Subject: Micro digital tail servo for our 250 and 450 class kits

Hello,

We supply tail-control sets to a large maker of model helicopters and need a micro digital servo to move the tail rotor's pitch. The gyro corrects all the time, so the servo reverses constantly and holds load for a whole flight. We expect 30,000 a year.

It runs straight from a two-cell lithium pack or the receiver, 6.0 to 8.4 V, and may draw 15.5 W. At 8.4 V we need 0.284 N m at stall, 0.071 N m for good, and 60 degrees in 0.04 s. At 6 V, 0.19 N m and 0.055 s will do. Travel is 60 degrees each way, and a linkage that forces it further must not ruin the position feedback. Free play at the horn should stay within 1 degree.

The body sits in a frame opening of 23.3 x 12.3 mm and hangs from two M1.6 screws 28.6 mm apart on the opening's long centre line. Over the mounting ears we have 36 mm, and below the ears' seat 22 mm. Total height with horn and screw is 36 mm at most, and mass 20 g. The horn takes our ball-link screws in 1.5 mm holes at 8.3 and 10.8 mm from the axis; the pushrod reaches 28 N at the outer one. Pilots must be able to change the horn at the field.

The lead leaves low at one end and fits a three-pin header, 2.54 mm pitch, 0.64 mm square pins. A 10 N tug on it must not reach the electronics. Expect dust, vibration and -10 to +50 C, but no rain.

Our contract is renegotiated every year, and we may have to change sources between one year and the next. Bought-in parts should therefore be standard patterns wherever you can manage it.

Please send us your proposal.

Regards,
Purchasing, tail-control sets

The designer's answer:

## What the tail asks for

The pushrod fixes the worst load: 28 N × 10.8 mm = 0.302 N m at the output. I size the drive for 0.303 N m. The load held for good is a little under a quarter of that, so heat matters as much as strength. The frame opening leaves a body of 23 × 12 mm with 0.15 mm a side.

## Getting 123 to 1 into 12 mm of width

A motor 10 mm across leaves about 1 mm of wall on each side, before any cooling grooves. I choose a coreless one: it has no iron core to reverse with every correction. It gives 4 mN m at stall and 35,000 rpm at 8.4 V. All gears are module 0.3, the finest we hob.

| Choice | Alternative | Why the alternative loses |
|---|---|---|
| Four meshes, 122.6 : 1 | Three meshes of 5 : 1 | An 8-tooth pinion needs a 40-tooth wheel, 12 mm at the pitch circle; the gear room is 10.3 mm wide |
| One gear pin; the second gear runs on the output's stem | Two gear pins | The wheels fill the width, so all axes stand in a row; the second pin would stand right above the motor's shaft (5.7 against 5.55 mm from the first pin) and could be held only at its upper end |
| Metal middle case | Nylon throughout | See the heat below |
| Feedback straight from the output | Feedback from the last pin gear | That gear turns 3.22 times as far, ±193 degrees, past the ±110 degree track |

The meshes are 8:29, 8:30, 10:28 and 9:29. The last three share a sum of 38 teeth, so one centre distance of 5.7 mm serves them all. The motor stands 5.55 mm from the pin. Pinions are shifted by +0.5 and wheels by -0.5, which relieves the undercut on 8 to 10 teeth and keeps the standard centre distances.

## Torque and speed at the horn

I assume 5 % lost in lead and bridge and 35 % in the greased train.

- Stall at 8.4 V: 4 mN m × 122.6 × 0.95 × 0.65 = 0.303 N m. At 6 V, in proportion, 0.216 N m.
- Speed at 8.4 V: 35,000 / 122.6 = 285 rpm, so 60 degrees takes 0.035 s without load. That leaves 0.005 s for starting and friction. At 6 V it is 0.049 s. Starting alone takes more than those 0.005 s: the 0.7 g rotor, taken as a solid cylinder of 4.2 mm radius, has 6.2 × 10⁻⁹ kg m², and 6.2 × 10⁻⁹ × 3,665 rad/s / 4 mN m is about 0.006 s. A hollow winding of that mass and radius takes longer.

## Where the load goes

**Last mesh.** 0.303 N m / 4.35 mm = 70 N on the teeth. With a form factor of about 0.3, bending is 70 / (2.4 × 0.3 × 0.3) = 320 MPa. I estimate 1,780 MPa of contact pressure at stall. The output gear, the third wheel and the pinions of the three compound gears are therefore hardened steel. The two fast wheels carry far less and are brass.

**Gear pin.** It is 1 mm across and spans 6.6 mm between deck and cover. The mesh pushes it with 74 N, 1.5 mm from the cover: 74 × 5.1 × 1.5 / 6.6 = 86 N mm, or 870 MPa. That calls for a hardened pin.

**Output bearings.** The bearing centres are 11.45 mm apart. A 28 N pull at the horn's face, 5.9 mm above the upper one, puts 42 N on it. The gear's 74 N adds up to 41 N, so 83 N in all; a stall against an end stop gives 79 N. The lower bearing sees up to 47 N, which bends the 1.8 mm stem at the wheel by 47 × 5.15 / 0.573 = 420 MPa. The upper bearing is 5 × 8 × 2, so that it passes over the 4.8 mm spline. The lower one is 1.5 × 6 × 2.5. A push on the horn goes from a cone on the stem through a bronze sleeve to the lower bearing, and does not load the gears.

**End stops.** A lug on the output gear meets two stops in the top cover, 90 degrees each side of the case's long axis, before the feedback track ends at 110. At stall the lug presses 70 N on 0.66 × 2.55 mm, about 42 MPa. Glass-filled nylon weakens when damp and warm, to an estimated 70 MPa; a contact 1.05 mm high would take about 100. The 1.5 mm between the two is paid for in the servo's height. It also leaves the gear pin's boss 3.2 mm long under the cover's roof, so a rib ties the boss to both side walls.

## Running fits that survive a press

A hob cannot run out against a wheel, so each compound gear is a pinion pressed 0.025 mm tight into its wheel. Pressing and hardening close the bore by an estimated 0.009 to 0.015 mm. I therefore ream 1.04 for the 1.0 pin and 1.85 for the 1.8 stem, which leaves at least 0.03 mm of play. This costs free play at the horn. To win some back, tooth backlash is only 0.012 mm, and 0.016 in the last mesh.

## Heat from holding still

At 0.071 N m the motor draws no more than 1.85 × 0.071 / 0.303 = 0.43 A, and 0.43² × 4.54 ohm is about 0.85 W. The motor is bonded into the aluminium middle case, in a bore 0.05 mm wider than itself. Five grooves 0.6 mm deep add about 390 mm² to 1,010 mm² of outside surface. Through 1 mm of nylon round the motor, 0.85 W would cost about 8 K and a held stall about 140 K; through aluminium both are under 1 K. The controller still cuts a long stall.

## Feedback without backlash

The potentiometer sits under the lower bearing. The stem's flatted end is 0.045 mm tight in its plastic rotor, because any play there becomes dead band at the tail.

## Materials and processes at 30,000 a year

| Piece | Material | Process and what it asks |
|---|---|---|
| Middle case | aluminium 6061-T6 | milled from bar in two set-ups, anodised |
| Top cover, bottom cover, horn | PA6-GF30 | injection moulded; draft |
| Output gear | stainless steel 420 | metal injection moulded, tapped, hardened, ground; the spline is finer than our hobs cut |
| Pinions, third wheel | alloy steel 42CrMo4 | turned, hobbed; hardened, except the motor's pinion |
| Fast and second wheels | brass C360 | turned, hobbed |
| Thrust sleeve | phosphor bronze | turned, reamed |
| Strain relief | TPE | moulded onto the lead |
| Control board | FR4 | four layers, parts on both sides |
| Insulating pad | PET | die cut |

Bought: motor, potentiometer, two bearings, pin, shim, washer, screws, and the lead with its plug.

## No loose wires inside

The board is soldered directly to the motor's two pins and the potentiometer's three legs. Only the lead's three cores are left; they arch from the board to the strain relief, and none crosses a moving joint. The rubber neck is squeezed from 2.75 to 2.5 mm in its notch, and a bead behind the wall takes the pull.

## Built upside down

1. Press the upper bearing and the pin into the top cover, then put in the output gear with its shim.
2. Stack the third gear, second gear, sleeve, first gear and washer, with grease.
3. Lower the middle case with its bearing over stem and pin.
4. Press the potentiometer on by its rotor, with the spline's end on an anvil.
5. Bond in the motor with its board, and solder the potentiometer's legs.
6. Seat the strain relief, then close the bottom cover with four long screws that reach the top cover.
7. Calibrate, then fit the horn.

The horn comes off with one hexagon-socket screw. Its four arms on 21 spline teeth allow steps of 4.3 degrees. The gears are no field job: to change the second one, the output gear's stem must be pulled out of the potentiometer.

## Check against the brief

| Target | Verdict |
|---|---|
| 0.284 N m at 8.4 V; 0.19 at 6 V | To be tested; 0.303 and 0.216 calculated with assumed losses |
| 0.071 N m for good | To be tested for temperature; 0.85 W |
| Constant reversing | Life not shown: the motor's brushes and the potentiometer's carbon track wear with every correction. The buyer must be asked for the flight hours, and both parts run that long under load |
| 0.04 s; 0.055 s at 6 V | Missed by estimate from rest: at least 0.041 s before friction at 8.4 V; at 6 V at least 0.055 s, which leaves nothing for friction. The motor needs a lighter rotor, to be worked out with its maker; then to be tested |
| 15.5 W | Not shown: 8.4 V × 1.85 A × 0.95 = 14.8 W at stall, but the 0.95 is assumed, and without it the motor alone takes 15.54 W. The controller must limit the supply current to 1.84 A, logic included. Reversed at full speed, the motor's own voltage would add to the supply: 2 × 14.8 = 29.6 W. The controller therefore first brakes the motor to a stop by shorting it, which takes nothing from the supply, and then drives it from rest, at 14.8 W again. This slows the reversal; peaks to be tested |
| ±60 degrees, feedback protected | Travel met, with stops at 90; feedback protection met by calculation, with about 42 MPa on the stops against an estimated 70; their strength to be tested damp and warm |
| Free play within 1 degree | Missed at the worst sizes: an estimated 0.97 at drawn sizes, more with bores high in tolerance. The final pinion's bore must be reamed smaller, then honed to size after hardening and pressing, one more operation; its closer play is to be worked out so that the meshes do not bind |
| Opening, screws 28.6 mm apart | Met for the body, 23 × 12 mm, and the screws, in 2.0 mm holes. The strain relief stands out 2.6 mm, so that end goes in first, tilted; this is to be tested |
| 36 mm over ears; 22 mm below their seat | Met: 32.4 and 19.7 mm |
| 36 mm height | Met, 33.8 mm to the top of the horn screw |
| 20 g | Met by estimate, 17.9 g; to be weighed with the lead |
| Horn holes; 28 N | Holes met, 1.5 mm at 8.3 and 10.8 mm; upper bearing's 83 N to be checked against its rating |
| Horn changed at the field | One screw; the horn is 0.02 mm a side tight on its spline, so the pull to free it is to be tested |
| Lead and header | Met: the lead leaves 2.4 mm above the underside, and three sockets 2.54 mm apart take 0.64 mm pins |
| 10 N tug | To be tested |
| Dust, vibration, -10 to +50 C | To be tested; stepped lips, no water seal |
| Standard bought parts | Met for the bearings; missed for the motor (knurled shaft, own winding) and the long-legged potentiometer. We buy both to our own drawings and approve a second maker for each, at the cost of more samples and tests. Second sources for the 1.2 × 20 case screws, the 10.5 mm pin and the large-headed horn screw are still to be found |

Two more trade-offs: the grooves leave only 0.375 mm of wall beside the motor, and without power there is no brake, so the tail can turn the servo back.

The model that follows does not have the final pinion's closer bore, the lighter rotor or the current limit yet. Next:

1. Before release: settle these three, and finish the tests and checks in the table.
2. Before the contract's first renewal, without holding up release: approve the second makers.

design.py (build123d, millimetres) builds the pieces and their assembly, and ends with product, the parts list, where each made piece names the folder of its shop programs. Its other words: bodies: what moves as one, the first standing still; joins: how the copies of a body hold; joints: a tree, each at 0 in the pose drawn; couples: gears, screws, belts and cables; cables: drawn only; order: each copy with the way it comes from, and how far; show: about six seconds of the product at work; yearly: how many are made in a year; spec: the ratings, loads, sizes and flows of such a product; drives: what moves each axis; tools: tool points with their payload. Part 1 of 2:

FILE: design.py
"""Micro digital tail servo: coreless motor, four metal spur meshes, finned aluminium middle case."""
import math

from build123d import *


# Case. z = 0 is the underside, +x runs from the cable end to the label end.
LENGTH, WIDTH, HEIGHT = 23.0, 12.0, 32.8            # the height ends at the horn's face
BEVEL, SKIRT_BEVEL = 0.7, 0.4                       # upright corners, and where they run out in the top cover
BOTTOM_H, MIDDLE_H, TOP_H = 3.2, 14.8, 9.5
JOINT_Z = BOTTOM_H + MIDDLE_H                       # seam between middle case and top cover
SCREW_X, SCREW_Y = 10.2, 4.7
CORNERS = [(i * SCREW_X, j * SCREW_Y) for i in (-1, 1) for j in (-1, 1)]
SCREW_D, SCREW_L, SCREW_HEAD_D, SCREW_HEAD_H = 1.2, 20.0, 2.4, 0.9
SCREW_HOLE, BOTTOM_HOLE, SCREW_PILOT, PILOT_DEPTH = 1.5, 1.4, 1.0, 6.5
DRAFT, LOW_DRAFT, INSIDE_R, RIM_R = 1.5, 0.5, 0.25, 0.3
LEAD_IN = 0.2
PLAY = 0.05                                         # a side round the lips, and between machined faces
END_GAP = 0.1                                       # under a moulded face

# Gear train, 122.6 : 1 in four meshes
MODULE = 0.3
MOTOR_TEETH, FIRST_TEETH, SECOND_TEETH, FINAL_TEETH = 8, 8, 10, 9   # pinions
FIRST_WHEEL_TEETH, PAIR_TEETH = 29, 38              # the three meshes between pin and output have the same sum
SECOND_WHEEL_TEETH, THIRD_WHEEL_TEETH, OUTPUT_TEETH = (PAIR_TEETH - teeth for teeth in (FIRST_TEETH, SECOND_TEETH, FINAL_TEETH))
SHIFT = 0.5                                         # pinions plus, wheels minus
BACKLASH, OUTPUT_BACKLASH = 0.006, 0.01             # off each gear's teeth; the play in the bores gives the meshes the rest of their room
TOPPING = 0.05                                      # taken off the pinions' tips, to leave a land
OUTPUT_X = -5.9
PIN_X = OUTPUT_X + MODULE * PAIR_TEETH / 2
MOTOR_X = PIN_X + MODULE * (MOTOR_TEETH + FIRST_WHEEL_TEETH) / 2
PIN_D, PIN_L, STEM_D = 1.0, 10.5, 1.8               # axles: the pin of the first and third gears, the output's stem for the second
PRESS, FINE_PRESS, NYLON_PRESS = 0.01, 0.005, 0.04  # interference: gear pin, lower bearing, upper bearing
WHEEL_PRESS = 0.025                                 # interference of the wheels on their pinions
GEAR_PLAY = 0.03                                    # least running play in a pinion, once it is hardened and its wheel is pressed on
PIN_CLOSURE, STEM_CLOSURE = 0.01, 0.02              # allowed for what quench and press take off the bores: on the pin, and the thin-walled one on the stem
PIN_BORE, STEM_BORE = PIN_D + GEAR_PLAY + PIN_CLOSURE, STEM_D + GEAR_PLAY + STEM_CLOSURE    # of the pinions, as reamed
PUSH_FIT, GLUE_FIT = 0.005, 0.02                    # play: journals and the pin's foot, the motor's pilot
GEAR_CHAMFER, TOOTH_CHAMFER = 0.1, 0.15
FIRST_BORE, SECOND_BORE = 1.9, 2.5                  # of the brass wheels, just under their pinions' roots
THIRD_BORE, FINAL_COLLAR_D = 3.0, 1.9               # the hardened wheel's ground bore sits on the tips of its pinion's teeth
FIRST_FACE, SECOND_FACE, THIRD_FACE, OUTPUT_FACE = 0.8, 0.9, 1.2, 2.4
MOTOR_PINION_FACE, FIRST_PINION_FACE, SECOND_PINION_FACE, FINAL_PINION_FACE = 1.3, 1.2, 1.55, 2.75
PROUD = 0.1                                         # a pinion's spigot and its plain collar are the gear's thrust faces
WHEEL_ROOM = 4.8                                    # radius that case and cover leave round the second wheel and the stop lug

# Middle case, from its own underside
GROOVES, GROOVE_FIRST, GROOVE_PITCH, GROOVE_W, GROOVE_DEPTH, GROOVE_R = 5, 2.5, 2.4, 1.1, 0.6, 2.0
DECK_H, RECESS_R, RECESS_END = 13.5, 4.7, 3.5       # gear deck
LIP_H, LIP_OUT = 0.5, 5.1                           # locating lips
TOP_LIP, BOTTOM_LIP = (-8.75, 8.75), (-7.6, 1.6)
BAY_X, BAY_W, BAY_R, BAY_H = (-10.1, -0.3), 9.2, 2.6, 8.5      # room for the board's parts and the lead's slack
MOTOR_BORE, MOTOR_ROOF = 10.05, 11.2
PIN_HOLE_DEPTH = 2.0                                # blind; it ends above the motor's bore
DECK_Z = BOTTOM_H + DECK_H

# Bought units
MOTOR_D, MOTOR_L, MOTOR_PILOT_D, MOTOR_PILOT_H, MOTOR_SHAFT_D, MOTOR_SHAFT_L = 10.0, 12.0, 3.5, 2.0, 1.0, 3.7
KNURL_D, KNURL_L, KNURL_RIBS = 1.02, 1.1, 12        # straight knurl on the motor's shaft: only its crests bite into the pinion
MOTOR_PINS, MOTOR_PIN_D = [(-3.4, side * 2.4) for side in (1, -1)], 0.6
UPPER_BEARING, LOWER_BEARING = (5.0, 8.0, 2.0), (1.5, 6.0, 2.5)     # MR85, which passes over the spline, and 601X: bore, outside, width
POT_L, POT_W, POT_R, POT_H, POT_ROOF, POT_ROTOR_D = 7.0, 8.0, 1.8, 3.0, 10.2, 2.8
POT_BORE, POT_FLAT = 1.4, 0.4                       # D hole of its rotor, and the flat's distance from the axis
POT_LEGS, POT_LEG_D = [(side * 1.2, 3.4) for side in (1, 0, -1)], 0.4
SENSOR_HOLE = 4.2                                   # the shoulder round it touches only the lower bearing's outer ring
SHIM = (5.0, 7.0, 0.1)                              # none, one or two set the output's end play to 0.1 or less
WASHER = (1.05, 2.5, 0.1)                           # between the first gear and the deck
MOTOR_Z, POT_Z = BOTTOM_H + MOTOR_ROOF, BOTTOM_H + POT_ROOF         # their upper faces
PAD_T, PAD_D, PAD_FLAT, PAD_R = 0.1, 9.4, 2.6, (2.5, 4.6)

# Heights of the gears' lower thrust faces
SLEEVE_D, SLEEVE_H, SLEEVE_PLAY = 2.2, 1.25, 0.02   # stands the output on the lower bearing, and lifts the second gear over the first wheel
FIRST_Z = DECK_Z + WASHER[2]
SECOND_Z = DECK_Z + SLEEVE_H + PLAY
THIRD_Z = FIRST_Z + 2 * PROUD + FIRST_FACE + FIRST_PINION_FACE + PLAY
OUTPUT_Z = SECOND_Z + PROUD + SECOND_FACE + SECOND_PINION_FACE + PLAY
MOTOR_PINION_Z = MOTOR_Z + MOTOR_SHAFT_L - MOTOR_PINION_FACE
PIN_Z = DECK_Z - PIN_HOLE_DEPTH + END_GAP           # the pin is pressed to the floor of its seat in the cover

# Top cover, from the seam
WALL, ROOF, CORNER_R, EDGE_R = 0.85, 1.0, 0.9, 0.55
LUG_UNDER, LUG_T, LUG_SPAN, LUG_W, LUG_R = 1.7, 1.7, 32.4, 11.4, 1.2
LUG_PITCH, LUG_HOLE, LUG_BLEND = 28.6, 2.0, 0.5
BOSS_D, BOSS_H, BOSS_LIP, BOSS_HOLE, BOSS_BLEND = 9.4, 1.3, 0.8, 5.2, 0.2
TONGUE_W, TONGUE_H, TONGUE_END, TONGUE_R = 1.8, 0.25, 1.0, 0.15
LABEL_X, LABEL_W, LABEL_DEPTH, LABEL_R = (4.0, 10.2), 9.6, 0.15, 0.8
ROOM_DRAFT, POST_R, POST_DRAFT, PIN_BOSS_D, PIN_RIB_W = 1.0, 1.4, 0.7, 3.0, 0.8
RING_RELIEF = (7.2, 0.1)                            # keeps the boss's lip off the bearing's inner ring
STOP_R, STOP_L = 3.6, 2.0                           # stops, a quarter turn each side of the case's long axis
BEARING_Z = JOINT_Z + TOP_H + BOSS_H - BOSS_LIP - RING_RELIEF[1] - UPPER_BEARING[2]

# Output gear, from the underside of its wheel
SPLINE_TEETH, SPLINE_D, SPLINE_ROOT, SPLINE_LAND, SPLINE_L = 21, 4.8, 4.25, 0.12, 4.0
SPLINE_TOP = BEARING_Z + UPPER_BEARING[2] + SPLINE_L
HORN_THREAD, TAP_DRILL, TAP_DEPTH, TAP_DRILL_DEPTH = 2.0, 1.6, 4.9, 5.6
HUB_D, HUB_H = 6.0, BEARING_Z - PLAY - SHIM[2] - OUTPUT_Z
STOP_LUG_W, STOP_LUG_R = 1.6, 4.7
STEM_L, STEM_BLEND, STEM_TIP = 10.0, 0.2, (0.7, 0.5)                # the point leads it into gear, bearing and potentiometer
JOURNAL_D, SHOULDER_L = LOWER_BEARING[0] - PUSH_FIT, OUTPUT_Z - DECK_Z - SLEEVE_H
SENSOR_PRESS, SENSOR_FLAT_L = 0.045, 3.0            # the stem's flatted end is tight all round in the rotor: no backlash in the feedback
SENSOR_D, SENSOR_FLAT = POT_BORE + SENSOR_PRESS, POT_FLAT + SENSOR_PRESS / 2

# Horn, from its face
HORN_T, HORN_HUB_D, HORN_HUB_H, HORN_RECESS = 1.9, 7.0, 3.7, 0.1
ARM_ROOT, ARM_TIP_R, CROTCH_R, ARM_EDGE_R = 3.1, 1.9, 0.8, 0.2
HORN_HOLES, HORN_HOLE_D = (8.3, 10.8), 1.5
RING_D, RING_W, RING_H, RING_R = 7.0, 0.7, 0.3, 0.25
HORN_CLEAR, SOCKET_PRESS = 2.2, 0.02                # a side: the horn is tight on the spline, and its screw draws it home
HORN_SCREW_L, HORN_HEAD_D, HORN_HEAD_H, HORN_KEY = 5.0, 4.4, 1.1, 1.5
HORN_ANGLE = -4.0
TRAVEL = 60

# Bottom cover
FLOOR, TRAY_W, TRAY_X, NOTCH_R, NOTCH_H, CORNER_BOSS_R = 0.8, 9.7, (-10.1, 10.65), 1.35, 1.0, 2.15
MOTOR_ROOM = 10.3
BOARD_T, BOARD_X, BOARD_W, BOARD_NOTCH_R = 0.8, (-7.9, 10.4), 9.4, 2.3
BOARD_Z = MOTOR_Z - MOTOR_L - PAD_T - BOARD_T       # the board is soldered onto the motor's pins and the potentiometer's legs
LEDGES, LEDGE_W, PIN_END = (-2.8, 8.4), 1.0, 0.2    # pins end this far under the board
LEDGE_GAP = 0.2                                     # under the board, so that the cover seats on the case and not on the motor's end
LEAD_HOLE_X, LEAD_HOLE_PITCH = -4.6, 1.4
LEAD_HOLES = [(LEAD_HOLE_X, side * LEAD_HOLE_PITCH) for side in (1, 0, -1)]
MOTOR_HOLES, POT_HOLES = [(MOTOR_X + x, y) for x, y in MOTOR_PINS], [(OUTPUT_X + x, y) for x, y in POT_LEGS]
LEAD_HOLE_D, MOTOR_HOLE_D, POT_HOLE_D = 0.7, MOTOR_PIN_D + 0.2, POT_LEG_D + 0.2

# Lead, strain relief and plug
CORE_D, LEAD_Z = 1.25, 2.4
NECK_W, NECK_H, SQUEEZE = 5.0, 2.5, 0.25            # the notch takes 0.25 off the rubber's height
FLANGE_W, FLANGE_H, FLANGE_T, RELIEF_R = 5.7, 3.6, 0.8, 0.4
NOSE_L, NOSE_ROOT, NOSE_TIP = 1.8, (5.2, 3.1), (4.7, 2.5)
NECK_L, BEAD_Z, BEAD_T = 1.45, (-1.55, 2.25), 0.9
PLUG_AT, PLUG_ANGLE = (-12.2, -15.9, 0.0), 3.0      # middle of the rear lower edge
PLUG_PITCH = 2.54                                   # JR servo socket for 0.64 mm square pins
PLUG_L, PLUG_W, PLUG_H, PLUG_COLLAR = 13.0, 7.4, 2.3, (4.0, 7.7, 2.7)
CAVITY, CONTACT_Z = 1.6, 1.35

UP = (Align.CENTER, Align.CENTER, Align.MIN)
DOWN = (Align.CENTER, Align.CENTER, Align.MAX)


def level(z):
    return Plane.XY.offset(z)


def polar(r, degrees):
    return r * math.cos(math.radians(degrees)), r * math.sin(math.radians(degrees))


def tip_diameter(teeth, shift):
    return MODULE * (teeth + 2 + 2 * shift) - 2 * TOPPING * (shift > 0)


def root_diameter(teeth, shift):
    return MODULE * (teeth - 2.5 + 2 * shift)


def tooth_form(teeth, shift, backlash=BACKLASH):
    """Outline of 20 degree involute teeth with round roots, one of them on +X."""
    pressure, pitch, step = math.radians(20), MODULE * teeth / 2, 360 / teeth
    base, tip, root = pitch * math.cos(pressure), tip_diameter(teeth, shift) / 2, root_diameter(teeth, shift) / 2
    thickness = MODULE * (math.pi / 2 + 2 * shift * math.tan(pressure)) - backlash
    involute = lambda a: math.tan(a) - a
    half = lambda r: math.degrees(thickness / (2 * pitch) + involute(pressure) - involute(math.acos(min(base / r, 1))))
    flank = [base + (tip - base) * (k / 4) ** 2 for k in range(5)]
    with BuildSketch() as form:
        with BuildLine():
            for at in (k * step for k in range(teeth)):
                for side in (-1, 1):
                    ThreePointArc(*(polar(r, at + side * half(r)) for r in flank[:3]))
                    ThreePointArc(*(polar(r, at + side * half(r)) for r in flank[2:]))
                ThreePointArc(polar(tip, at - half(tip)), polar(tip, at), polar(tip, at + half(tip)))
                ThreePointArc(polar(base, at + half(base)), polar(root, at + step / 2), polar(base, at + step - half(base)))
        make_face()
    return form.sketch


def corner_cut(d, z, size):
    """Section of a turned chamfer on the upper end of teeth or splines."""
    with BuildSketch(Plane.XZ) as section:
        Polygon((d / 2 - size, z), (d / 2 + size, z - 2 * size), (d / 2 + size, z), align=None)
    return section.sketch


def spline_outline(press=0.0):
    """Corners of the straight-flanked output spline."""
    step, tip, root = 360 / SPLINE_TEETH, SPLINE_D / 2 - press, SPLINE_ROOT / 2 - press
    land = math.degrees(SPLINE_LAND / SPLINE_D)
    return [polar(r, k * step + a) for k in range(SPLINE_TEETH) for r, a in ((tip, -land), (tip, land), (root, step / 2 - land), (root, step / 2 + land))]


def bevelled(bevel=BEVEL, z=0.0):
    """The case's outline."""
    with BuildSketch(level(z)) as outline:
        Rectangle(LENGTH, WIDTH)
        chamfer(outline.vertices(), bevel)
    return outline.sketch


def corner_blocks(r, z=0.0):
    """Blocks that fill the four corners out from a radius round each case screw."""
    with BuildSketch(level(z)) as blocks:
        with Locations(*((x + math.copysign(r, x), y + math.copysign(r, y)) for x, y in CORNERS)):
            RectangleRounded(4 * r, 4 * r, r)
    return blocks.sketch


def rims(part, d, z=None):
    """The circular edges of one diameter, all or at one height."""
    return [e for e in part.edges().filter_by(GeomType.CIRCLE) if abs(2 * e.radius - d) < 0.002 and (z is None or abs(e.arc_center.Z - z) < 0.002)]


def top_cover_outside():
    """The top cover before it is hollowed."""
    with BuildPart() as cover:
        with BuildSketch(level(LUG_UNDER)):
            RectangleRounded(LENGTH, WIDTH, CORNER_R)
        extrude(amount=TOP_H - LUG_UNDER, taper=DRAFT)
        walls = fillet(cover.edges().group_by(Axis.Z)[-1], EDGE_R)
        with BuildPart() as lugs:
            with BuildSketch(level(LUG_UNDER)):
                RectangleRounded(LUG_SPAN, LUG_W, LUG_R)
            extrude(amount=LUG_T, taper=DRAFT)
            fillet(lugs.edges().group_by(Axis.Z)[-1], RIM_R)
        # Blends over the lugs' roots and down their sides
        fillet(new_edges(walls, lugs.part, combined=cover.part).filter_by_position(Axis.Z, LUG_UNDER + PLAY, TOP_H), LUG_BLEND)
        # Skirt: its corners run out into the middle case's bevels
        with BuildPart() as skirt:
            loft([bevelled().face(), bevelled(SKIRT_BEVEL, LUG_UNDER).face()])
            with BuildSketch():
                RectangleRounded(LENGTH, WIDTH, CORNER_R)
            extrude(amount=LUG_UNDER, mode=Mode.INTERSECT)
        with BuildPart() as boss:
            with Locations((OUTPUT_X, 0, TOP_H)):
                Cone(BOSS_D / 2, BOSS_D / 2 - PLAY, BOSS_H, align=UP)
            fillet(boss.edges().group_by(Axis.Z)[-1], EDGE_R)
        fillet(rims(cover, BOSS_D, TOP_H), BOSS_BLEND)
        with BuildPart() as tongue:
            with BuildSketch(level(TOP_H)):
                with Locations(((OUTPUT_X + TONGUE_END) / 2, 0)):
                    SlotOverall(TONGUE_END - OUTPUT_X, TONGUE_W)
            extrude(amount=TONGUE_H)
            fillet(tongue.edges().group_by(Axis.Z)[-1], TONGUE_R)
        with BuildSketch(level(TOP_H)):
            with Locations((sum(LABEL_X) / 2, 0)):
                RectangleRounded(LABEL_X[1] - LABEL_X[0], LABEL_W, LABEL_R)
        extrude(amount=-LABEL_DEPTH, mode=Mode.SUBTRACT)
    return cover.part


def make_top_cover():
    ceiling, seat = TOP_H - ROOF, BEARING_Z - JOINT_Z
    thrust = THIRD_Z + 2 * PROUD + THIRD_FACE + FINAL_PINION_FACE + END_GAP - JOINT_Z
    seat_r, mouth_r = (UPPER_BEARING[1] - NYLON_PRESS) / 2, UPPER_BEARING[1] / 2 + PLAY
    with BuildPart() as cover:
        add(top_cover_outside())
        # Gear room with a screw post in each corner
        with BuildPart(mode=Mode.SUBTRACT) as room:
            with BuildSketch():
                Rectangle(LENGTH - 2 * WALL, WIDTH - 2 * WALL)
            extrude(amount=ceiling, taper=ROOM_DRAFT)
            extrude(corner_blocks(POST_R + ceiling * math.tan(math.radians(POST_DRAFT)), ceiling), amount=-ceiling, taper=POST_DRAFT, mode=Mode.SUBTRACT)
            fillet(room.edges().group_by(Axis.Z)[-1], INSIDE_R)
            with Locations((OUTPUT_X, 0, 0)):
                Cone(WHEEL_ROOM + seat * math.tan(math.radians(LOW_DRAFT)), WHEEL_ROOM, seat, align=UP)
        with Locations((OUTPUT_X, 0, seat)):
            Cylinder(UPPER_BEARING[1] / 2 + WALL, ceiling - seat, align=UP)
        # Stops for the output gear's lug
        with BuildSketch(level(ceiling)):
            with Locations(*((OUTPUT_X + (STOP_LUG_W + STOP_L) / 2, side * (STOP_R + WIDTH / 2 - WALL) / 2) for side in (-1, 1))):
                Rectangle(STOP_L, WIDTH / 2 - WALL - STOP_R)
        extrude(amount=OUTPUT_Z + OUTPUT_FACE + 2 * END_GAP - JOINT_Z - ceiling)
        # A rib from wall to wall holds the gear pin's boss against the push of the last mesh
        with Locations((PIN_X, 0, ceiling)):
            Box(PIN_RIB_W, WIDTH - 2 * WALL, ceiling - thrust - LEAD_IN, align=DOWN)
        # Press seats of the gear pin and the upper bearing; one core forms both, 0.02 true to each other
        with Locations((PIN_X, 0, thrust)):
            Cylinder(PIN_BOSS_D / 2, ceiling - thrust, align=UP)
            Cylinder((PIN_D - PRESS) / 2, PIN_Z + PIN_L - JOINT_Z - thrust, align=UP, mode=Mode.SUBTRACT)
        chamfer(rims(cover, PIN_D - PRESS, thrust), GEAR_CHAMFER)
        with Locations((OUTPUT_X, 0, 0)):
            Cylinder(mouth_r, seat, align=UP, mode=Mode.SUBTRACT)
            Cylinder(seat_r, seat + UPPER_BEARING[2], align=UP, mode=Mode.SUBTRACT)
            Cylinder(RING_RELIEF[0] / 2, seat + UPPER_BEARING[2] + RING_RELIEF[1], align=UP, mode=Mode.SUBTRACT)
            Cylinder(BOSS_HOLE / 2, TOP_H + BOSS_H, align=UP, mode=Mode.SUBTRACT)
        with Locations((OUTPUT_X, 0, seat)):
            Cone(mouth_r, seat_r, LEAD_IN, align=UP, mode=Mode.SUBTRACT)
        with Locations(*CORNERS):
            Cone(SCREW_PILOT / 2, SCREW_PILOT / 2 - 0.06, PILOT_DEPTH, align=UP, mode=Mode.SUBTRACT)
        with BuildSketch(level(LUG_UNDER)):
            with GridLocations(LUG_PITCH, 0, 2, 1):
                Circle(LUG_HOLE / 2)
        extrude(amount=LUG_T, mode=Mode.SUBTRACT)
    return cover.part


def make_middle_case():
    with BuildPart() as case:
        extrude(bevelled(), amount=MIDDLE_H)
        # Cooling grooves; at the corners they lay the case screws bare
        with BuildSketch(*(level(GROOVE_FIRST + k * GROOVE_PITCH) for k in range(GROOVES))):
            Rectangle(LENGTH + 1, WIDTH + 1)
            RectangleRounded(LENGTH - 2 * GROOVE_DEPTH, WIDTH - 2 * GROOVE_DEPTH, GROOVE_R, mode=Mode.SUBTRACT)
        extrude(amount=GROOVE_W, mode=Mode.SUBTRACT)
        for z, (start, end), inside in ((MIDDLE_H, TOP_LIP, RECESS_R), (-LIP_H, BOTTOM_LIP, BAY_W / 2)):
            with BuildSketch(level(z)):
                with Locations(*(((start + end) / 2, side * (LIP_OUT + inside) / 2) for side in (-1, 1))):
                    SlotOverall(end - start, LIP_OUT - inside)
            extrude(amount=LIP_H)
        with BuildSketch(level(DECK_H)):
            with Locations(((OUTPUT_X + RECESS_END) / 2, 0)):
                SlotCenterToCenter(RECESS_END - OUTPUT_X, 2 * RECESS_R)
        extrude(amount=MIDDLE_H - DECK_H, mode=Mode.SUBTRACT)
        with Locations((OUTPUT_X, 0, DECK_H)):
            Cylinder(WHEEL_ROOM, MIDDLE_H + LIP_H - DECK_H, align=UP, mode=Mode.SUBTRACT)
        with BuildSketch():
            with Locations((sum(BAY_X) / 2, 0)):
                RectangleRounded(BAY_X[1] - BAY_X[0], BAY_W, BAY_R)
        extrude(amount=BAY_H, mode=Mode.SUBTRACT)
        # The pocket's flats key the potentiometer
        with BuildSketch(level(BAY_H)):
            with Locations((OUTPUT_X, 0)):
                RectangleRounded(POT_L + PLAY, POT_W + PLAY, POT_R)
        extrude(amount=POT_ROOF - BAY_H, mode=Mode.SUBTRACT)
        with Locations((MOTOR_X, 0, 0)):
            Cylinder(MOTOR_BORE / 2, MOTOR_ROOF, align=UP, mode=Mode.SUBTRACT)
            Cylinder(MOTOR_PILOT_D / 2, DECK_H, align=UP, mode=Mode.SUBTRACT)
        with Locations((OUTPUT_X, 0, DECK_H)):
            CounterBoreHole(SENSOR_HOLE / 2, (LOWER_BEARING[1] - FINE_PRESS) / 2, LOWER_BEARING[2], DECK_H - POT_ROOF)
        with Locations((PIN_X, 0, DECK_H)):
            Cylinder((PIN_D + PUSH_FIT) / 2, PIN_HOLE_DEPTH, align=DOWN, mode=Mode.SUBTRACT)
        with Locations((PIN_X, 0, DECK_H - PIN_HOLE_DEPTH)):
            Cone(0, (PIN_D + PUSH_FIT) / 2, 0.3, align=DOWN, mode=Mode.SUBTRACT)
        with Locations(*CORNERS):
            Cylinder(SCREW_HOLE / 2, MIDDLE_H, align=UP, mode=Mode.SUBTRACT)
        chamfer(rims(case, MOTOR_BORE, 0) + rims(case, LOWER_BEARING[1] - FINE_PRESS, DECK_H), LEAD_IN)
        chamfer(rims(case, PIN_D + PUSH_FIT, DECK_H), LEAD_IN)
        # Upper part of the strain relief's notch
        with Locations((-LENGTH / 2, 0, 0)):
            Box(2 * BAY_R, NECK_W, LEAD_Z + NECK_H / 2 - BOTTOM_H, align=UP, mode=Mode.SUBTRACT)
    return case.part


def bottom_cover_outside():
    """The bottom cover before it is hollowed."""
    with BuildPart() as cover:
        with BuildSketch(level(BOTTOM_H)):
            RectangleRounded(LENGTH, WIDTH, CORNER_R)
        extrude(amount=-BOTTOM_H, taper=LOW_DRAFT)
        fillet(cover.edges().group_by(Axis.Z)[0], RIM_R)
        extrude(corner_blocks(NOTCH_R), amount=NOTCH_H, mode=Mode.SUBTRACT)
    return cover.part


def make_bottom_cover():
    with BuildPart() as cover:
        add(bottom_cover_outside())
        # Tray, ledges under the board, room for the motor's end, and rebates for the middle case's lips
        with BuildPart(mode=Mode.SUBTRACT) as tray:
            with BuildSketch(level(BOTTOM_H)):
                with Locations((sum(TRAY_X) / 2, 0)):
                    Rectangle(TRAY_X[1] - TRAY_X[0], TRAY_W)
            extrude(amount=FLOOR - BOTTOM_H, taper=LOW_DRAFT)
            extrude(corner_blocks(CORNER_BOSS_R, BOTTOM_H), amount=FLOOR - BOTTOM_H, taper=-LOW_DRAFT, mode=Mode.SUBTRACT)
            fillet(tray.edges().group_by(Axis.Z)[0], INSIDE_R)
        with Locations(*((x, 0, FLOOR) for x in LEDGES)):
            Box(LEDGE_W, TRAY_W, BOARD_Z - LEDGE_GAP - FLOOR, align=UP)
        with Locations((MOTOR_X, 0, BOTTOM_H)):
            Cylinder(MOTOR_ROOM / 2, BOTTOM_H - BOARD_Z - BOARD_T, align=DOWN, mode=Mode.SUBTRACT)
        with Locations((sum(BOTTOM_LIP) / 2, 0, BOTTOM_H)):
            Box(BOTTOM_LIP[1] - BOTTOM_LIP[0] + 2 * PLAY, 2 * (LIP_OUT + PLAY), LIP_H + 2 * PLAY, align=DOWN, mode=Mode.SUBTRACT)
        with Locations((-LENGTH / 2, 0, LEAD_Z - NECK_H / 2)):
            Box(2 * (NECK_L + BEAD_T), NECK_W, NECK_H, align=UP, mode=Mode.SUBTRACT)
        with Locations(*((x, y, NOTCH_H) for x, y in CORNERS)):
            Cylinder(BOTTOM_HOLE / 2, BOTTOM_H - NOTCH_H, align=UP, mode=Mode.SUBTRACT)
    return cover.part


def make_strain_relief():
    """Moulded onto the lead, to whose PVC it bonds. Along x, with the case's end face at x = 0 and the lead's middle on the axis."""
    with BuildPart() as relief:
        with BuildSketch(Plane.YZ):
            RectangleRounded(FLANGE_W, FLANGE_H, RELIEF_R)
        extrude(amount=-FLANGE_T)
        with BuildSketch(Plane.YZ.offset(-FLANGE_T)):
            RectangleRounded(*NOSE_ROOT, RELIEF_R)
        with BuildSketch(Plane.YZ.offset(-FLANGE_T - NOSE_L)):
            RectangleRounded(*NOSE_TIP, RELIEF_R)
        loft()
        # Neck in the case's notch, and a bead behind the wall that takes the pull
        with BuildSketch(Plane.YZ):
            Rectangle(NECK_W, NECK_H + SQUEEZE)
        extrude(amount=NECK_L)
        with BuildSketch(Plane.YZ.offset(NECK_L)):
            with Locations((0, sum(BEAD_Z) / 2)):
                Rectangle(NECK_W, BEAD_Z[1] - BEAD_Z[0])
        extrude(amount=BEAD_T)
        with BuildSketch(Plane.YZ.offset(-FLANGE_T - NOSE_L)):
            SlotOverall(3 * CORE_D, CORE_D)
        extrude(amount=FLANGE_T + NOSE_L + NECK_L + BEAD_T, mode=Mode.SUBTRACT)
    return relief.part


def pinion(teeth, face, bore, wheel_bore, wheel_face, proud=PROUD, lead_in=GEAR_CHAMFER):
    """A hobbed pinion with a spigot that is pressed into its wheel, and a plain collar above its teeth; the spigot ends at z = 0."""
    top = proud + wheel_face + face
    with BuildPart() as gear:
        Cylinder((wheel_bore + WHEEL_PRESS) / 2, proud + wheel_face, align=UP)
        chamfer(gear.edges().group_by(Axis.Z)[0], GEAR_CHAMFER)
        with BuildSketch(level(proud + wheel_face)):
            add(tooth_form(teeth, SHIFT))
        extrude(amount=face)
        revolve(corner_cut(tip_diameter(teeth, SHIFT), top, TOOTH_CHAMFER), Axis.Z, mode=Mode.SUBTRACT)
        with Locations((0, 0, top)):
            Cylinder(wheel_bore / 2, PROUD, align=UP)
        with Locations((0, 0, top + PROUD)):
            CounterSinkHole(bore / 2, bore / 2 + lead_in, top + PROUD, 90)
    return gear.part


def wheel(teeth, face, bore):
    with BuildPart() as gear:
        extrude(tooth_form(teeth, -SHIFT), amount=face)
        Cylinder(bore / 2, face, align=UP, mode=Mode.SUBTRACT)
        chamfer(rims(gear, bore, face), GEAR_CHAMFER)
    return gear.part


def make_fast_pinion():
    return pinion(FIRST_TEETH, FIRST_PINION_FACE, PIN_BORE, FIRST_BORE, FIRST_FACE)


def make_second_pinion():
    return pinion(SECOND_TEETH, SECOND_PINION_FACE, STEM_BORE, SECOND_BORE, SECOND_FACE, proud=0, lead_in=STEM_BLEND)


def make_final_pinion():
    """Its teeth run on through the wheel, where their tips are ground down to a spigot; a plain collar at each end"""
    tip, spigot, shoulder = tip_diameter(FINAL_TEETH, SHIFT), THIRD_BORE + WHEEL_PRESS, PROUD + THIRD_FACE
    top = shoulder + FINAL_PINION_FACE
    with BuildPart() as gear:
        with BuildSketch(level(PROUD)):
            add(tooth_form(FINAL_TEETH, SHIFT))
        extrude(amount=top - PROUD)
        with BuildSketch(Plane.XZ):
            Polygon((spigot / 2 - GEAR_CHAMFER, PROUD), (tip, PROUD), (tip, shoulder), (spigot / 2, shoulder), (spigot / 2, PROUD + GEAR_CHAMFER), align=None)
        revolve(axis=Axis.Z, mode=Mode.SUBTRACT)
        revolve(corner_cut(tip, top, TOOTH_CHAMFER), Axis.Z, mode=Mode.SUBTRACT)
        Cylinder(FINAL_COLLAR_D / 2, top + PROUD, align=UP)
        with Locations((0, 0, top + PROUD)):
            CounterSinkHole(PIN_BORE / 2, PIN_BORE / 2 + GEAR_CHAMFER, top + PROUD, 90)
    return gear.part


def make_fast_wheel():
    return wheel(FIRST_WHEEL_TEETH, FIRST_FACE, FIRST_BORE)


def make_second_wheel():
    return wheel(SECOND_WHEEL_TEETH, SECOND_FACE, SECOND_BORE)


def make_third_wheel():
    return wheel(THIRD_WHEEL_TEETH, THIRD_FACE, THIRD_BORE)


def make_motor_pinion():
    with BuildPart() as gear:
        extrude(tooth_form(MOTOR_TEETH, SHIFT), amount=MOTOR_PINION_FACE)
        revolve(corner_cut(tip_diameter(MOTOR_TEETH, SHIFT), MOTOR_PINION_FACE, TOOTH_CHAMFER), Axis.Z, mode=Mode.SUBTRACT)
        Cylinder(MOTOR_SHAFT_D / 2, MOTOR_PINION_FACE, align=UP, mode=Mode.SUBTRACT)
        chamfer(rims(gear, MOTOR_SHAFT_D, 0), GEAR_CHAMFER)
    return gear.part


def output_head(journal):
    """The output gear from its wheel upward, without its tapped hole."""
    top = SPLINE_TOP - OUTPUT_Z
    with BuildPart() as gear:
        extrude(tooth_form(OUTPUT_TEETH, -SHIFT, OUTPUT_BACKLASH), amount=OUTPUT_FACE)
        with BuildSketch(level(OUTPUT_FACE)):
            Rectangle(STOP_LUG_R, STOP_LUG_W, align=(Align.MAX, Align.CENTER))
            Circle(STOP_LUG_R, mode=Mode.INTERSECT)
            Circle(HUB_D / 2)
        extrude(amount=HUB_H - OUTPUT_FACE)
        Cylinder(journal / 2, top - SPLINE_L, align=UP)
        chamfer(rims(gear, journal, top - SPLINE_L), PLAY)
        with BuildSketch(level(top)):
            Polygon(*spline_outline(), align=None)
        extrude(amount=-SPLINE_L)
        revolve(corner_cut(SPLINE_D, top, LEAD_IN), Axis.Z, mode=Mode.SUBTRACT)
    return gear.part


def stem_profile():
    """Radius and height along the stem: its point, the potentiometer's seat, the lower journal, the cone that stands on the sleeve, the second gear's axle."""
    step, cone = SENSOR_FLAT_L - STEM_L, (STEM_D - JOURNAL_D) / 2
    return [(STEM_TIP[0] / 2, -STEM_L), (SENSOR_D / 2, STEM_TIP[1] - STEM_L), (SENSOR_D / 2, step), (JOURNAL_D / 2, step + LEAD_IN),
            (JOURNAL_D / 2, -SHOULDER_L - cone), (STEM_D / 2, -SHOULDER_L), (STEM_D / 2, 0)]


def make_output_gear():
    """Spline, stop lug, wheel and the stem with the potentiometer's flat, in one piece. It is metal injection moulded, since no hob cuts so fine a spline"""
    with BuildPart() as gear:
        add(output_head(UPPER_BEARING[0] - PUSH_FIT))
        with BuildSketch(Plane.XZ):
            Polygon((0, 0), (0, -STEM_L), *stem_profile(), align=None)
        revolve(axis=Axis.Z)
        fillet(rims(gear, STEM_D, 0), STEM_BLEND)
        with Locations((0, SENSOR_FLAT, -STEM_L)):
            Box(JOURNAL_D, JOURNAL_D, SENSOR_FLAT_L, align=(Align.CENTER, Align.MIN, Align.MIN), mode=Mode.SUBTRACT)
        with Locations((0, 0, SPLINE_TOP - OUTPUT_Z)):
            CounterSinkHole(HORN_THREAD / 2, HORN_THREAD / 2 + LEAD_IN, TAP_DEPTH, 90)
            Cylinder(TAP_DRILL / 2, TAP_DRILL_DEPTH, align=DOWN, mode=Mode.SUBTRACT)
    return gear.part


def make_thrust_sleeve():
    """Takes a push on the horn from the stem's cone to the lower bearing's inner ring; both ends are alike"""
    bore = JOURNAL_D + SLEEVE_PLAY
    with BuildPart() as sleeve:
        Cylinder(SLEEVE_D / 2, SLEEVE_H, align=UP)
        Cylinder(bore / 2, SLEEVE_H, align=UP, mode=Mode.SUBTRACT)
        chamfer(rims(sleeve, bore), (STEM_D - bore) / 2)
    return sleeve.part


def horn_outside():
    """The horn without its holes, with its face at z = 0."""
    reach = HORN_HOLES[-1]
    lean = math.degrees(math.asin((ARM_ROOT - ARM_TIP_R) / reach))
    (x0, y0), (x1, y1) = polar(ARM_ROOT, 90 - lean), polar(ARM_TIP_R, 90 - lean)
    with BuildPart() as horn:
        with BuildSketch(level(-HORN_T)) as cross:
            with PolarLocations(0, 4):
                Polygon((x0, -y0), (reach + x1, -y1), (reach + x1, y1), (x0, y0), align=None)
            with PolarLocations(reach, 4):
                Circle(ARM_TIP_R)
            Circle(ARM_ROOT)
            fillet(cross.vertices().filter_by(lambda v: math.hypot(v.X, v.Y) < reach / 2), CROTCH_R)
        extrude(amount=HORN_T, taper=DRAFT)
        fillet(horn.edges().group_by(Axis.Z)[-1], ARM_EDGE_R)
        with BuildSketch(level(-HORN_T)):
            Circle(HORN_HUB_D / 2)
        extrude(amount=HORN_T - HORN_HUB_H, taper=DRAFT)
        fillet(rims(horn, HORN_HUB_D, -HORN_T), INSIDE_R)
        with BuildPart() as ring:
            Cylinder(RING_D / 2, RING_H, align=UP)
            Cylinder(RING_D / 2 - RING_W, RING_H, align=UP, mode=Mode.SUBTRACT)
            fillet(ring.edges().group_by(Axis.Z)[-1], RING_R)
        Cylinder(RING_D / 2 - RING_W, HORN_RECESS, align=DOWN, mode=Mode.SUBTRACT)
    return horn.part


def make_horn():
    with BuildPart() as horn:
        add(horn_outside())
        with BuildSketch(level(-HORN_HUB_H)):
            Polygon(*spline_outline(SOCKET_PRESS), align=None)
        extrude(amount=HORN_HUB_H - (HEIGHT - SPLINE_TOP), mode=Mode.SUBTRACT)
        with Locations((0, 0, -HORN_HUB_H)):
            Cone(SPLINE_D / 2 + 0.1, SPLINE_ROOT / 2 - PLAY, 0.4, align=UP, mode=Mode.SUBTRACT)
        Cylinder(HORN_CLEAR / 2, HORN_HUB_H, align=DOWN, mode=Mode.SUBTRACT)
        for radius in HORN_HOLES:
            with PolarLocations(radius, 4):
                Cylinder(HORN_HOLE_D / 2, HORN_T, align=DOWN, mode=Mode.SUBTRACT)
    return horn.part


def make_board():
    with BuildPart() as board:
        with BuildSketch():
            with Locations((sum(BOARD_X) / 2, 0)):
                Rectangle(BOARD_X[1] - BOARD_X[0], BOARD_W)
            with Locations(*CORNERS[2:]):
                Circle(BOARD_NOTCH_R, mode=Mode.SUBTRACT)
            for places, d in ((LEAD_HOLES, LEAD_HOLE_D), (MOTOR_HOLES, MOTOR_HOLE_D), (POT_HOLES, POT_HOLE_D)):
                with Locations(*places):
                    Circle(d / 2, mode=Mode.SUBTRACT)
        extrude(amount=BOARD_T)
    return board.part


def make_insulating_pad():
    """Self-adhesive film on the motor's end, cut back from its pins"""
    with BuildPart() as pad:
        with BuildSketch() as outline:
            with Locations((-PAD_FLAT, 0)):
                Rectangle(PAD_FLAT + PAD_D / 2, PAD_D, align=(Align.MIN, Align.CENTER))
            fillet(outline.vertices().group_by(Axis.X)[-1], PAD_R[1])
            fillet(outline.vertices().group_by(Axis.X)[0], PAD_R[0])
        extrude(amount=PAD_T)
    return pad.part


# Bought parts

def make_motor_case():
    """Front face at z = 0."""
    with BuildPart() as motor:
        Cylinder(MOTOR_D / 2, MOTOR_L, align=DOWN)
        chamfer(rims(motor, MOTOR_D), 0.3)
        Cylinder((MOTOR_PILOT_D - GLUE_FIT) / 2, MOTOR_PILOT_H, align=UP)
        chamfer(rims(motor, MOTOR_PILOT_D - GLUE_FIT, MOTOR_PILOT_H), LEAD_IN)
        with Locations(*((x, y, -MOTOR_L) for x, y in MOTOR_PINS)):
            Cylinder(MOTOR_PIN_D / 2, PAD_T + BOARD_T + PIN_END, align=DOWN)
        with Locations((0, 0, -MOTOR_L + 1)):
            Cylinder(MOTOR_D / 2 - 0.6, MOTOR_L - 2, align=UP, mode=Mode.SUBTRACT)
            Cylinder(MOTOR_SHAFT_D / 2 + GLUE_FIT, MOTOR_L + MOTOR_PILOT_H, align=UP, mode=Mode.SUBTRACT)
    return motor.part


def make_motor_rotor():
    with BuildPart() as rotor:
        with Locations((0, 0, -MOTOR_L + 1 + PLAY)):
            Cylinder(MOTOR_SHAFT_D / 2, MOTOR_L - 1 - PLAY + MOTOR_SHAFT_L, align=UP)
            Cylinder(MOTOR_D / 2 - 0.8, MOTOR_L - 2 - 2 * PLAY, align=UP)
        with BuildSketch(level(MOTOR_SHAFT_L - GEAR_CHAMFER)):
            Circle(KNURL_D / 2)
            with PolarLocations(KNURL_D / 2, KNURL_RIBS):
                Circle(0.06, mode=Mode.SUBTRACT)
        extrude(amount=-KNURL_L)
    return rotor.part


def make_pot_body():
    """Upper face at z = 0."""
    with BuildPart() as pot:
        with BuildSketch():
            RectangleRounded(POT_L, POT_W, POT_R)
        extrude(amount=-POT_H)
        chamfer(pot.edges().group_by(Axis.Z)[-1], 0.3)
        Cylinder(POT_ROTOR_D / 2 + GLUE_FIT, POT_H, align=DOWN, mode=Mode.SUBTRACT)
        with Locations((0, 0, -POT_H / 2)):
            Cylinder(POT_L / 2 - 0.6, 0.7, mode=Mode.SUBTRACT)
        with Locations(*((x, y, -POT_H) for x, y in POT_LEGS)):
            Cylinder(POT_LEG_D / 2, POT_Z - POT_H - BOARD_Z + PIN_END, align=DOWN)
    return pot.part


def make_pot_rotor():
    """Its D hole goes right through, so that the stem's flat is seen as the potentiometer goes on."""
    with BuildPart() as rotor:
        Cylinder(POT_ROTOR_D / 2, POT_H, align=DOWN)
        with Locations((0, 0, -POT_H / 2)):
            Cylinder(POT_L / 2 - 0.7, 0.6)
        with BuildSketch():
            Circle(POT_BORE / 2)
            with Locations((0, POT_FLAT)):
                Rectangle(POT_BORE, POT_BORE, align=(Align.CENTER, Align.MIN), mode=Mode.SUBTRACT)
        extrude(amount=-POT_H, mode=Mode.SUBTRACT)
        Cone(POT_FLAT - PLAY, POT_BORE / 2 + LEAD_IN, POT_BORE / 2 + LEAD_IN - POT_FLAT + PLAY, align=DOWN, mode=Mode.SUBTRACT)
    return rotor.part


def bearing_ring(size, inner):
    bore, outside, width = size
    split, race = (bore + share * (outside - bore) for share in (0.3, 0.7))
    with BuildPart() as ring:
        Cylinder((split if inner else outside) / 2, width, align=UP)
        Cylinder((bore if inner else split + PLAY) / 2, width, align=UP, mode=Mode.SUBTRACT)
        chamfer(rims(ring, bore if inner else outside), 0.1)
        if not inner:
            with Locations((0, 0, 0), (0, 0, width)):
                Cylinder(race / 2, 2 * LEAD_IN, mode=Mode.SUBTRACT)
    return ring.part


def make_upper_inner_ring():
    return bearing_ring(UPPER_BEARING, True)


def make_upper_outer_ring():
    return bearing_ring(UPPER_BEARING, False)


def flat_ring(bore, outside, thickness):
    with BuildPart() as ring:
        Cylinder(outside / 2, thickness, align=UP)
        Cylinder(bore / 2, thickness, align=UP, mode=Mode.SUBTRACT)
    return ring.part


def make_shim():
    return flat_ring(*SHIM)


def make_thrust_washer():
    return flat_ring(*WASHER)


def make_lower_inner_ring():
    return bearing_ring(LOWER_BEARING, True)


def make_lower_outer_ring():
    return bearing_ring(LOWER_BEARING, False)


def make_gear_pin():
    with BuildPart() as pin:
        Cylinder(PIN_D / 2, PIN_L, align=UP)
        chamfer(rims(pin, PIN_D), GEAR_CHAMFER)
    return pin.part


def make_case_screw():
    with BuildPart() as screw:
        Cylinder(SCREW_HEAD_D / 2, SCREW_HEAD_H, align=UP)
        fillet(rims(screw, SCREW_HEAD_D, SCREW_HEAD_H), 0.45)
        Cylinder(SCREW_D / 2, SCREW_L, align=DOWN)
        chamfer(rims(screw, SCREW_D, -SCREW_L), 0.25)
        with BuildSketch(level(SCREW_HEAD_H)):
            Rectangle(1.4, 0.35)
            Rectangle(0.35, 1.4)
        extrude(amount=-0.55, mode=Mode.SUBTRACT)
    return screw.part


def make_horn_screw():
    with BuildPart() as screw:
        with BuildSketch(Plane.XZ):
            with BuildLine():
                Polyline((1.1, HORN_HEAD_H), (0, HORN_HEAD_H), (0, 0), (HORN_HEAD_D / 2, 0), (HORN_HEAD_D / 2, 0.25))
                RadiusArc((HORN_HEAD_D / 2, 0.25), (1.1, HORN_HEAD_H), -2.2)
            make_face()
        revolve(axis=Axis.Z)
        Cylinder(HORN_THREAD / 2, HORN_SCREW_L, align=DOWN)
        chamfer(rims(screw, HORN_THREAD, -HORN_SCREW_L), 0.25)
        with BuildSketch(level(HORN_HEAD_H)):
            RegularPolygon(HORN_KEY / 2, 6, major_radius=False, rotation=-35)
        extrude(amount=-0.9, mode=Mode.SUBTRACT)
    return screw.part

def make_plug_housing():
    """The mouth faces -x; the rear face is at x = 0."""
    collar_l, collar_w, collar_h = PLUG_COLLAR
    with BuildPart() as plug:
        with Locations((0, 0, CONTACT_Z)):
            Box(PLUG_L, PLUG_W, PLUG_H, align=(Align.MAX, Align.CENTER, Align.CENTER))
        # The two bevels key the plug
        chamfer(plug.edges().filter_by(Axis.X).group_by(Axis.Z)[0], 0.6)
        Box(collar_l, collar_w, collar_h, align=(Align.MAX, Align.CENTER, Align.MIN))
        with BuildSketch(Plane.YZ):
            with Locations((0, CONTACT_Z)), GridLocations(PLUG_PITCH, 0, 3, 1):
                Rectangle(CAVITY, CAVITY)
        extrude(amount=0.6 - PLUG_L, mode=Mode.SUBTRACT)
        with BuildSketch(Plane.YZ.offset(-PLUG_L)):
            with Locations((0, CONTACT_Z)), GridLocations(PLUG_PITCH, 0, 3, 1):
                Rectangle(1.3, 1.3)
        extrude(amount=0.6, taper=20, mode=Mode.SUBTRACT)
        # Windows, and the slits that free the three latch fingers
        with BuildSketch(level(CONTACT_Z)):
            with Locations((-7.6, 0)), GridLocations(0, PLUG_PITCH, 1, 3):
                Rectangle(1.3, 2.1)
            with Locations((-5.2, 0)), GridLocations(0, PLUG_PITCH, 1, 3), GridLocations(0, 1.5, 1, 2):
                Rectangle(4.6, 0.35)
        extrude(amount=collar_h, mode=Mode.SUBTRACT)
        with Locations((-7.6, 0, CONTACT_Z + CAVITY / 2)):
            Box(1.3, collar_w, collar_h, align=UP, mode=Mode.SUBTRACT)
    return plug.part


def make_contact():
    """Box socket in front, two crimp wings behind it, and the barrel for the core."""
    with BuildPart() as contact:
        with Locations((0.6 - PLUG_L, 0, 0)):
            Box(4.2, CAVITY - PLAY, CAVITY - PLAY, align=(Align.MIN, Align.CENTER, Align.CENTER))
            Box(4.0, 0.64, 0.64, align=(Align.MIN, Align.CENTER, Align.CENTER), mode=Mode.SUBTRACT)
        with Locations((-6.5, 0, 0.1)):
            Box(4.0, 1.4, 0.8)
        with Locations((-7.6, 0, 0.5)), GridLocations(0, 0.8, 1, 2):
            Cylinder(0.33, 1.2, rotation=(0, 90, 0))
        with Locations((-3.6, 0, 0)):
            Cylinder((CAVITY - PLAY) / 2, 2.0, rotation=(0, 90, 0))
    return contact.part


def meshing(angle, teeth, mate_teeth, toward):
    """The angle of a mate that lies in the direction toward from a gear that stands at angle."""
    return toward + 180 + (180 - (angle - toward) * teeth) / mate_teeth


ON_OUTPUT = lambda z, angle=HORN_ANGLE: Location((OUTPUT_X, 0, z), angle)
ON_PIN = lambda z, angle=0: Location((PIN_X, 0, z), angle)
ON_MOTOR = lambda z, angle=0: Location((MOTOR_X, 0, z), angle)
ON_PLUG = Location(PLUG_AT, PLUG_ANGLE)
THIRD_ANGLE = meshing(HORN_ANGLE, OUTPUT_TEETH, FINAL_TEETH, 0)
SECOND_ANGLE = meshing(THIRD_ANGLE, THIRD_WHEEL_TEETH, SECOND_TEETH, 180)
FIRST_ANGLE = meshing(SECOND_ANGLE, SECOND_WHEEL_TEETH, FIRST_TEETH, 0)
MOTOR_ANGLE = meshing(FIRST_ANGLE, FIRST_WHEEL_TEETH, MOTOR_TEETH, 0)

if __name__ == "__main__":
    case_screw, contact = make_case_screw(), make_contact()
    assembly = Compound(children=[
        Location((0, 0, BOTTOM_H)) * make_middle_case(),  # Middle case-1
        Location((0, 0, JOINT_Z)) * make_top_cover(),  # Top cover-1
        Location((0, 0, 0)) * make_bottom_cover(),  # Bottom cover-1
        *[Location((x, y, NOTCH_H), (180, 0, 0)) * case_screw for x, y in CORNERS],  # Case screw
        ON_MOTOR(MOTOR_Z) * make_motor_case(),  # Motor case-1
        ON_MOTOR(MOTOR_Z, MOTOR_ANGLE) * make_motor_rotor(),  # Motor rotor-1
        ON_MOTOR(MOTOR_PINION_Z, MOTOR_ANGLE) * make_motor_pinion(),  # Motor pinion-1
        ON_MOTOR(MOTOR_Z - MOTOR_L - PAD_T) * make_insulating_pad(),  # Insulating pad-1
        ON_PIN(PIN_Z) * make_gear_pin(),  # Gear pin-1
        ON_PIN(DECK_Z) * make_thrust_washer(),  # Thrust washer-1
        ON_PIN(FIRST_Z, FIRST_ANGLE) * make_fast_pinion(),  # Fast pinion-1
        ON_PIN(FIRST_Z + PROUD, FIRST_ANGLE) * make_fast_wheel(),  # Fast wheel-1
        ON_OUTPUT(SECOND_Z, SECOND_ANGLE) * make_second_pinion(),  # Second pinion-1
        ON_OUTPUT(SECOND_Z, SECOND_ANGLE) * make_second_wheel(),  # Second wheel-1
        ON_PIN(THIRD_Z, THIRD_ANGLE) * make_final_pinion(),  # Final pinion-1
        ON_PIN(THIRD_Z + PROUD, THIRD_ANGLE) * make_third_wheel(),  # Third wheel-1
        ON_OUTPUT(OUTPUT_Z) * make_output_gear(),  # Output gear-1
        ON_OUTPUT(OUTPUT_Z + HUB_H) * make_shim(),  # Shim-1
        ON_OUTPUT(BEARING_Z) * make_upper_inner_ring(),  # Upper inner ring-1
        ON_OUTPUT(BEARING_Z) * make_upper_outer_ring(),  # Upper outer ring-1
        ON_OUTPUT(DECK_Z) * make_thrust_sleeve(),  # Thrust sleeve-1
        ON_OUTPUT(DECK_Z - LOWER_BEARING[2]) * make_lower_inner_ring(),  # Lower inner ring-1
        ON_OUTPUT(DECK_Z - LOWER_BEARING[2]) * make_lower_outer_ring(),  # Lower outer ring-1
        ON_OUTPUT(POT_Z, 0) * make_pot_body(),  # Potentiometer-1
        ON_OUTPUT(POT_Z) * make_pot_rotor(),  # Potentiometer rotor-1
        ON_OUTPUT(HEIGHT) * make_horn(),  # Horn-1
        ON_OUTPUT(HEIGHT - HORN_RECESS) * make_horn_screw(),  # Horn screw-1
        Location((0, 0, BOARD_Z)) * make_board(),  # Control board-1
        Location((-LENGTH / 2, 0, LEAD_Z)) * make_strain_relief(),  # Strain relief-1
        ON_PLUG * make_plug_housing(),  # Plug housing-1
        *[ON_PLUG * Location((0, k * PLUG_PITCH, CONTACT_Z)) * contact for k in (-1, 0, 1)],  # Contact
    ])

HANK_X, HANK_Y, HANK_Z, HANK_R = 7.5, -14.3, 3.5, 2.85
SLACK = [(LEAD_HOLE_X, BOARD_Z + BOARD_T + 0.1), (LEAD_HOLE_X, 3.2), (-5.1, 4.5), (-6.3, 4.9), (-7.4, 4.1), (-8.1, 2.95)]       # an arch from the board's holes to the strain relief
LEAD = [
    ((-LENGTH / 2 + NECK_L + BEAD_T, 0, LEAD_Z), (0, 1, 0)), ((-LENGTH / 2, 0, LEAD_Z), (0, 1, 0)), ((-14.2, 0, LEAD_Z), (0, 1, 0)),
    ((-15.7, -0.5, 2.3), (-0.1, 0.8, 0.6)), ((-16.5, -1.8, 2.1), (0, 0, 1)), ((-16.1, -3.4, 2.0), (0, 0, 1)), ((-14.6, -4.9, 2.0), (0, 0, 1)),
    ((-11.4, -6.9, 2.0), (0, 0, 1)), ((-7.1, -9.2, 2.4), (0, 0, 1)), ((-3.2, -11.1, 2.8), (0, 0, 1)), ((1.0, -12.9, 3.5), (0, 0, 1)),
    ((5.5, -13.6, 3.8), (0, 0, 1)), ((10.5, -14.0, 3.6), (0, 0.3, 1)), ((12.7, -14.3, 3.4), (0, 0.6, 0.8)), ((13.5, -13.9, 2.4), (0, 1, 0.4)),
    ((12.2, -13.9, 1.2), (-0.2, 1, 0.1)), ((9.7, -15.2, 1.0), (-0.7, 0.7, 0)),
    *(((HANK_X - 3 * CORE_D * a / 360, HANK_Y - polar(HANK_R, a)[0], HANK_Z + polar(HANK_R, a)[1]), (-1, 0, 0)) for a in range(0, 720, 60)),
    ((0.5, -17.5, 3.6), (-1, -0.1, 0)), ((-0.2, -16.8, 5.7), (-0.9, -0.3, -0.1)), ((-1.7, -14.7, 6.3), (-0.6, -0.8, 0.1)), ((-3.3, -13.0, 5.0), (-0.2, -0.9, 0.3)),
    ((-4.0, -12.6, 2.8), (0, -0.9, 0.4)), ((-2.6, -13.3, 0.9), (0.3, -1, 0)), ((-0.2, -13.9, 1.3), (0, -1, 0.2)), ((0.2, -14.9, 3.0), (0, -0.6, 0.8)),
    ((-1.6, -15.6, 3.7), (0, 0, 1)), ((-3.8, -15.9, 4.0), (0, 0, 1)), ((-6.6, -15.3, 4.0), (0, 0, 1)), ((-9.4, -14.5, 4.0), (0, 0, 1)),
    ((-9.4, -13.3, 3.0), (0, 0.3, 1)), ((-7.8, -13.0, 2.2), (0.4, 0.4, 0.8)), ((-6.9, -14.2, 1.6), (1, -0.2, 0.2)), ((-8.3, -15.4, 1.4), (0.6, -1, 0)),
]


def wire(points, d, finish):
    """A wire through points on the case, heading at each from the one before to the one after."""
    points = [Vector(p) for p in points]
    steps = [(b - a).normalized() for a, b in zip(points, points[1:])]
    ways = [(a + b).normalized() for a, b in zip([steps[0], *steps], [*steps, steps[-1]])]
    return {"d": d, "finish": finish, "through": [["case", [round(v, 2) for v in p], [round(v, 2) for v in way]] for p, way in zip(points, ways)]}


def core(side, finish):
    inside = [(x, side * LEAD_HOLE_PITCH, z) for x, z in SLACK]
    in_plug = [(ON_PLUG * Location((x, -side * (PLUG_PITCH - drawn_in), CONTACT_Z))).position for x, drawn_in in ((1.2, 0.4), (-0.5, 0), (-2.6, 0))]
    return wire([*inside, *(Vector(at) + Vector(across).normalized() * (side * CORE_D) for at, across in LEAD), *in_plug], CORE_D, finish)


MOTOR = "coreless brushed DC motor 1012 with knurled shaft and solder pins, 8.4 V, 35000 rpm, 4 mN m and 1.85 A at stall"
POT = "rotary potentiometer 5 kohm, carbon track, 220 degrees, 7 x 8 mm, hollow rotor with 1.4 mm D hole, long legs"
PLUG = "servo lead 3 x 26 AWG with JR socket, 2.54 mm pitch, 8.4 V DC supply 3 A"
UPPER, LOWER = "ball bearing MR85 5x8x2", "ball bearing 601X 1.5x6x2.5"
NYLON = {"material": "PA6-GF30", "finish": "#252425 plastic"}
STEEL = {"material": "alloy steel 42CrMo4", "finish": "steel"}
BRASS = {"material": "brass C360", "finish": "brass"}
ROD_AT = [OUTPUT_X + polar(HORN_HOLES[-1], HORN_ANGLE - 90)[0], polar(HORN_HOLES[-1], HORN_ANGLE - 90)[1], HEIGHT]
hinge = lambda name, moves, x: {"name": name, "type": "hinge", "on": "case", "moves": moves, "at": [x, 0, JOINT_Z], "axis": [0, 0, 1]}
above = lambda *copies, travel=20: {"put": list(copies), "from": [0, 0, 1], "travel": travel}
below = lambda *copies, travel=20: {"put": list(copies), "from": [0, 0, -1], "travel": travel}

product = {
    "name": "Micro digital tail servo",
    "yearly": 30000,
    "pieces": {
        "Middle case": {"folder": "middle_case", "material": "aluminium 6061-T6", "finish": "black anodised"},
        "Top cover": {"folder": "top_cover", **NYLON},
        "Bottom cover": {"folder": "bottom_cover", **NYLON},
        "Horn": {"folder": "horn", **NYLON},
        "Strain relief": {"folder": "strain_relief", "material": "TPE", "finish": "black rubber"},
        "Motor pinion": {"folder": "motor_pinion", **STEEL},
        "Fast wheel": {"folder": "fast_wheel", **BRASS},
        "Fast pinion": {"folder": "fast_pinion", **STEEL},
        "Second wheel": {"folder": "second_wheel", **BRASS},
        "Second pinion": {"folder": "second_pinion", **STEEL},
        "Third wheel": {"folder": "third_wheel", **STEEL},
        "Final pinion": {"folder": "final_pinion", **STEEL},
        "Output gear": {"folder": "output_gear", "material": "stainless steel 420", "finish": "stainless steel"},
        "Thrust sleeve": {"folder": "thrust_sleeve", "material": "phosphor bronze", "finish": "bronze"},
        "Control board": {"folder": "control_board", "material": "FR4", "finish": "green plastic"},
        "Insulating pad": {"folder": "insulating_pad", "material": "PET", "finish": "#c98a1e plastic"},
        "Motor case": {"bought": MOTOR, "material": "steel", "finish": "steel", "grams": 3.7},
        "Motor rotor": {"bought": MOTOR, "material": "copper", "finish": "copper", "grams": 0.7},
        "Potentiometer": {"bought": POT, "material": "PBT-GF30", "finish": "green plastic", "grams": 0.4},
        "Potentiometer rotor": {"bought": POT, "material": "acetal (POM)", "finish": "white plastic", "grams": 0.05},
        "Upper inner ring": {"bought": UPPER, "material": "bearing steel 100Cr6", "finish": "steel", "grams": 0.09},
        "Upper outer ring": {"bought": UPPER, "material": "bearing steel 100Cr6", "finish": "steel", "grams": 0.17},
        "Lower inner ring": {"bought": LOWER, "material": "bearing steel 100Cr6", "finish": "steel", "grams": 0.07},
        "Lower outer ring": {"bought": LOWER, "material": "bearing steel 100Cr6", "finish": "steel", "grams": 0.24},
        "Shim": {"bought": "shim ring 5 x 7 x 0.1", "material": "stainless steel 304", "finish": "stainless steel", "grams": 0.015},
        "Thrust washer": {"bought": "PTFE thrust washer 1.05 x 2.5 x 0.1", "material": "PTFE", "finish": "white plastic", "grams": 0.001},
        "Gear pin": {"bought": "hardened ground pin 1 h5 x 10.5", "material": "bearing steel 100Cr6", "finish": "steel", "grams": 0.065},
        "Case screw": {"bought": "thread-forming pan head screw 1.2 x 20, cross recess", "material": "steel", "finish": "blackened steel", "grams": 0.19,
                       "threads": [{"male": True, "d": SCREW_D, "pitch": -0.4, "from": [0, 0, 6 - SCREW_L], "to": [0, 0, -SCREW_L]}]},
        "Horn screw": {"bought": "button head socket screw M2 x 5, large head, with locking patch", "material": "steel", "finish": "blackened steel", "grams": 0.19,
                       "threads": [{"male": True, "d": HORN_THREAD, "pitch": 0.4, "from": [0, 0, 0], "to": [0, 0, -HORN_SCREW_L]}]},
        "Plug housing": {"bought": PLUG, "material": "PBT-GF30", "finish": "#252425 plastic", "grams": 0.2},
        "Contact": {"bought": PLUG, "material": "phosphor bronze", "finish": "gold", "grams": 0.06},
    },
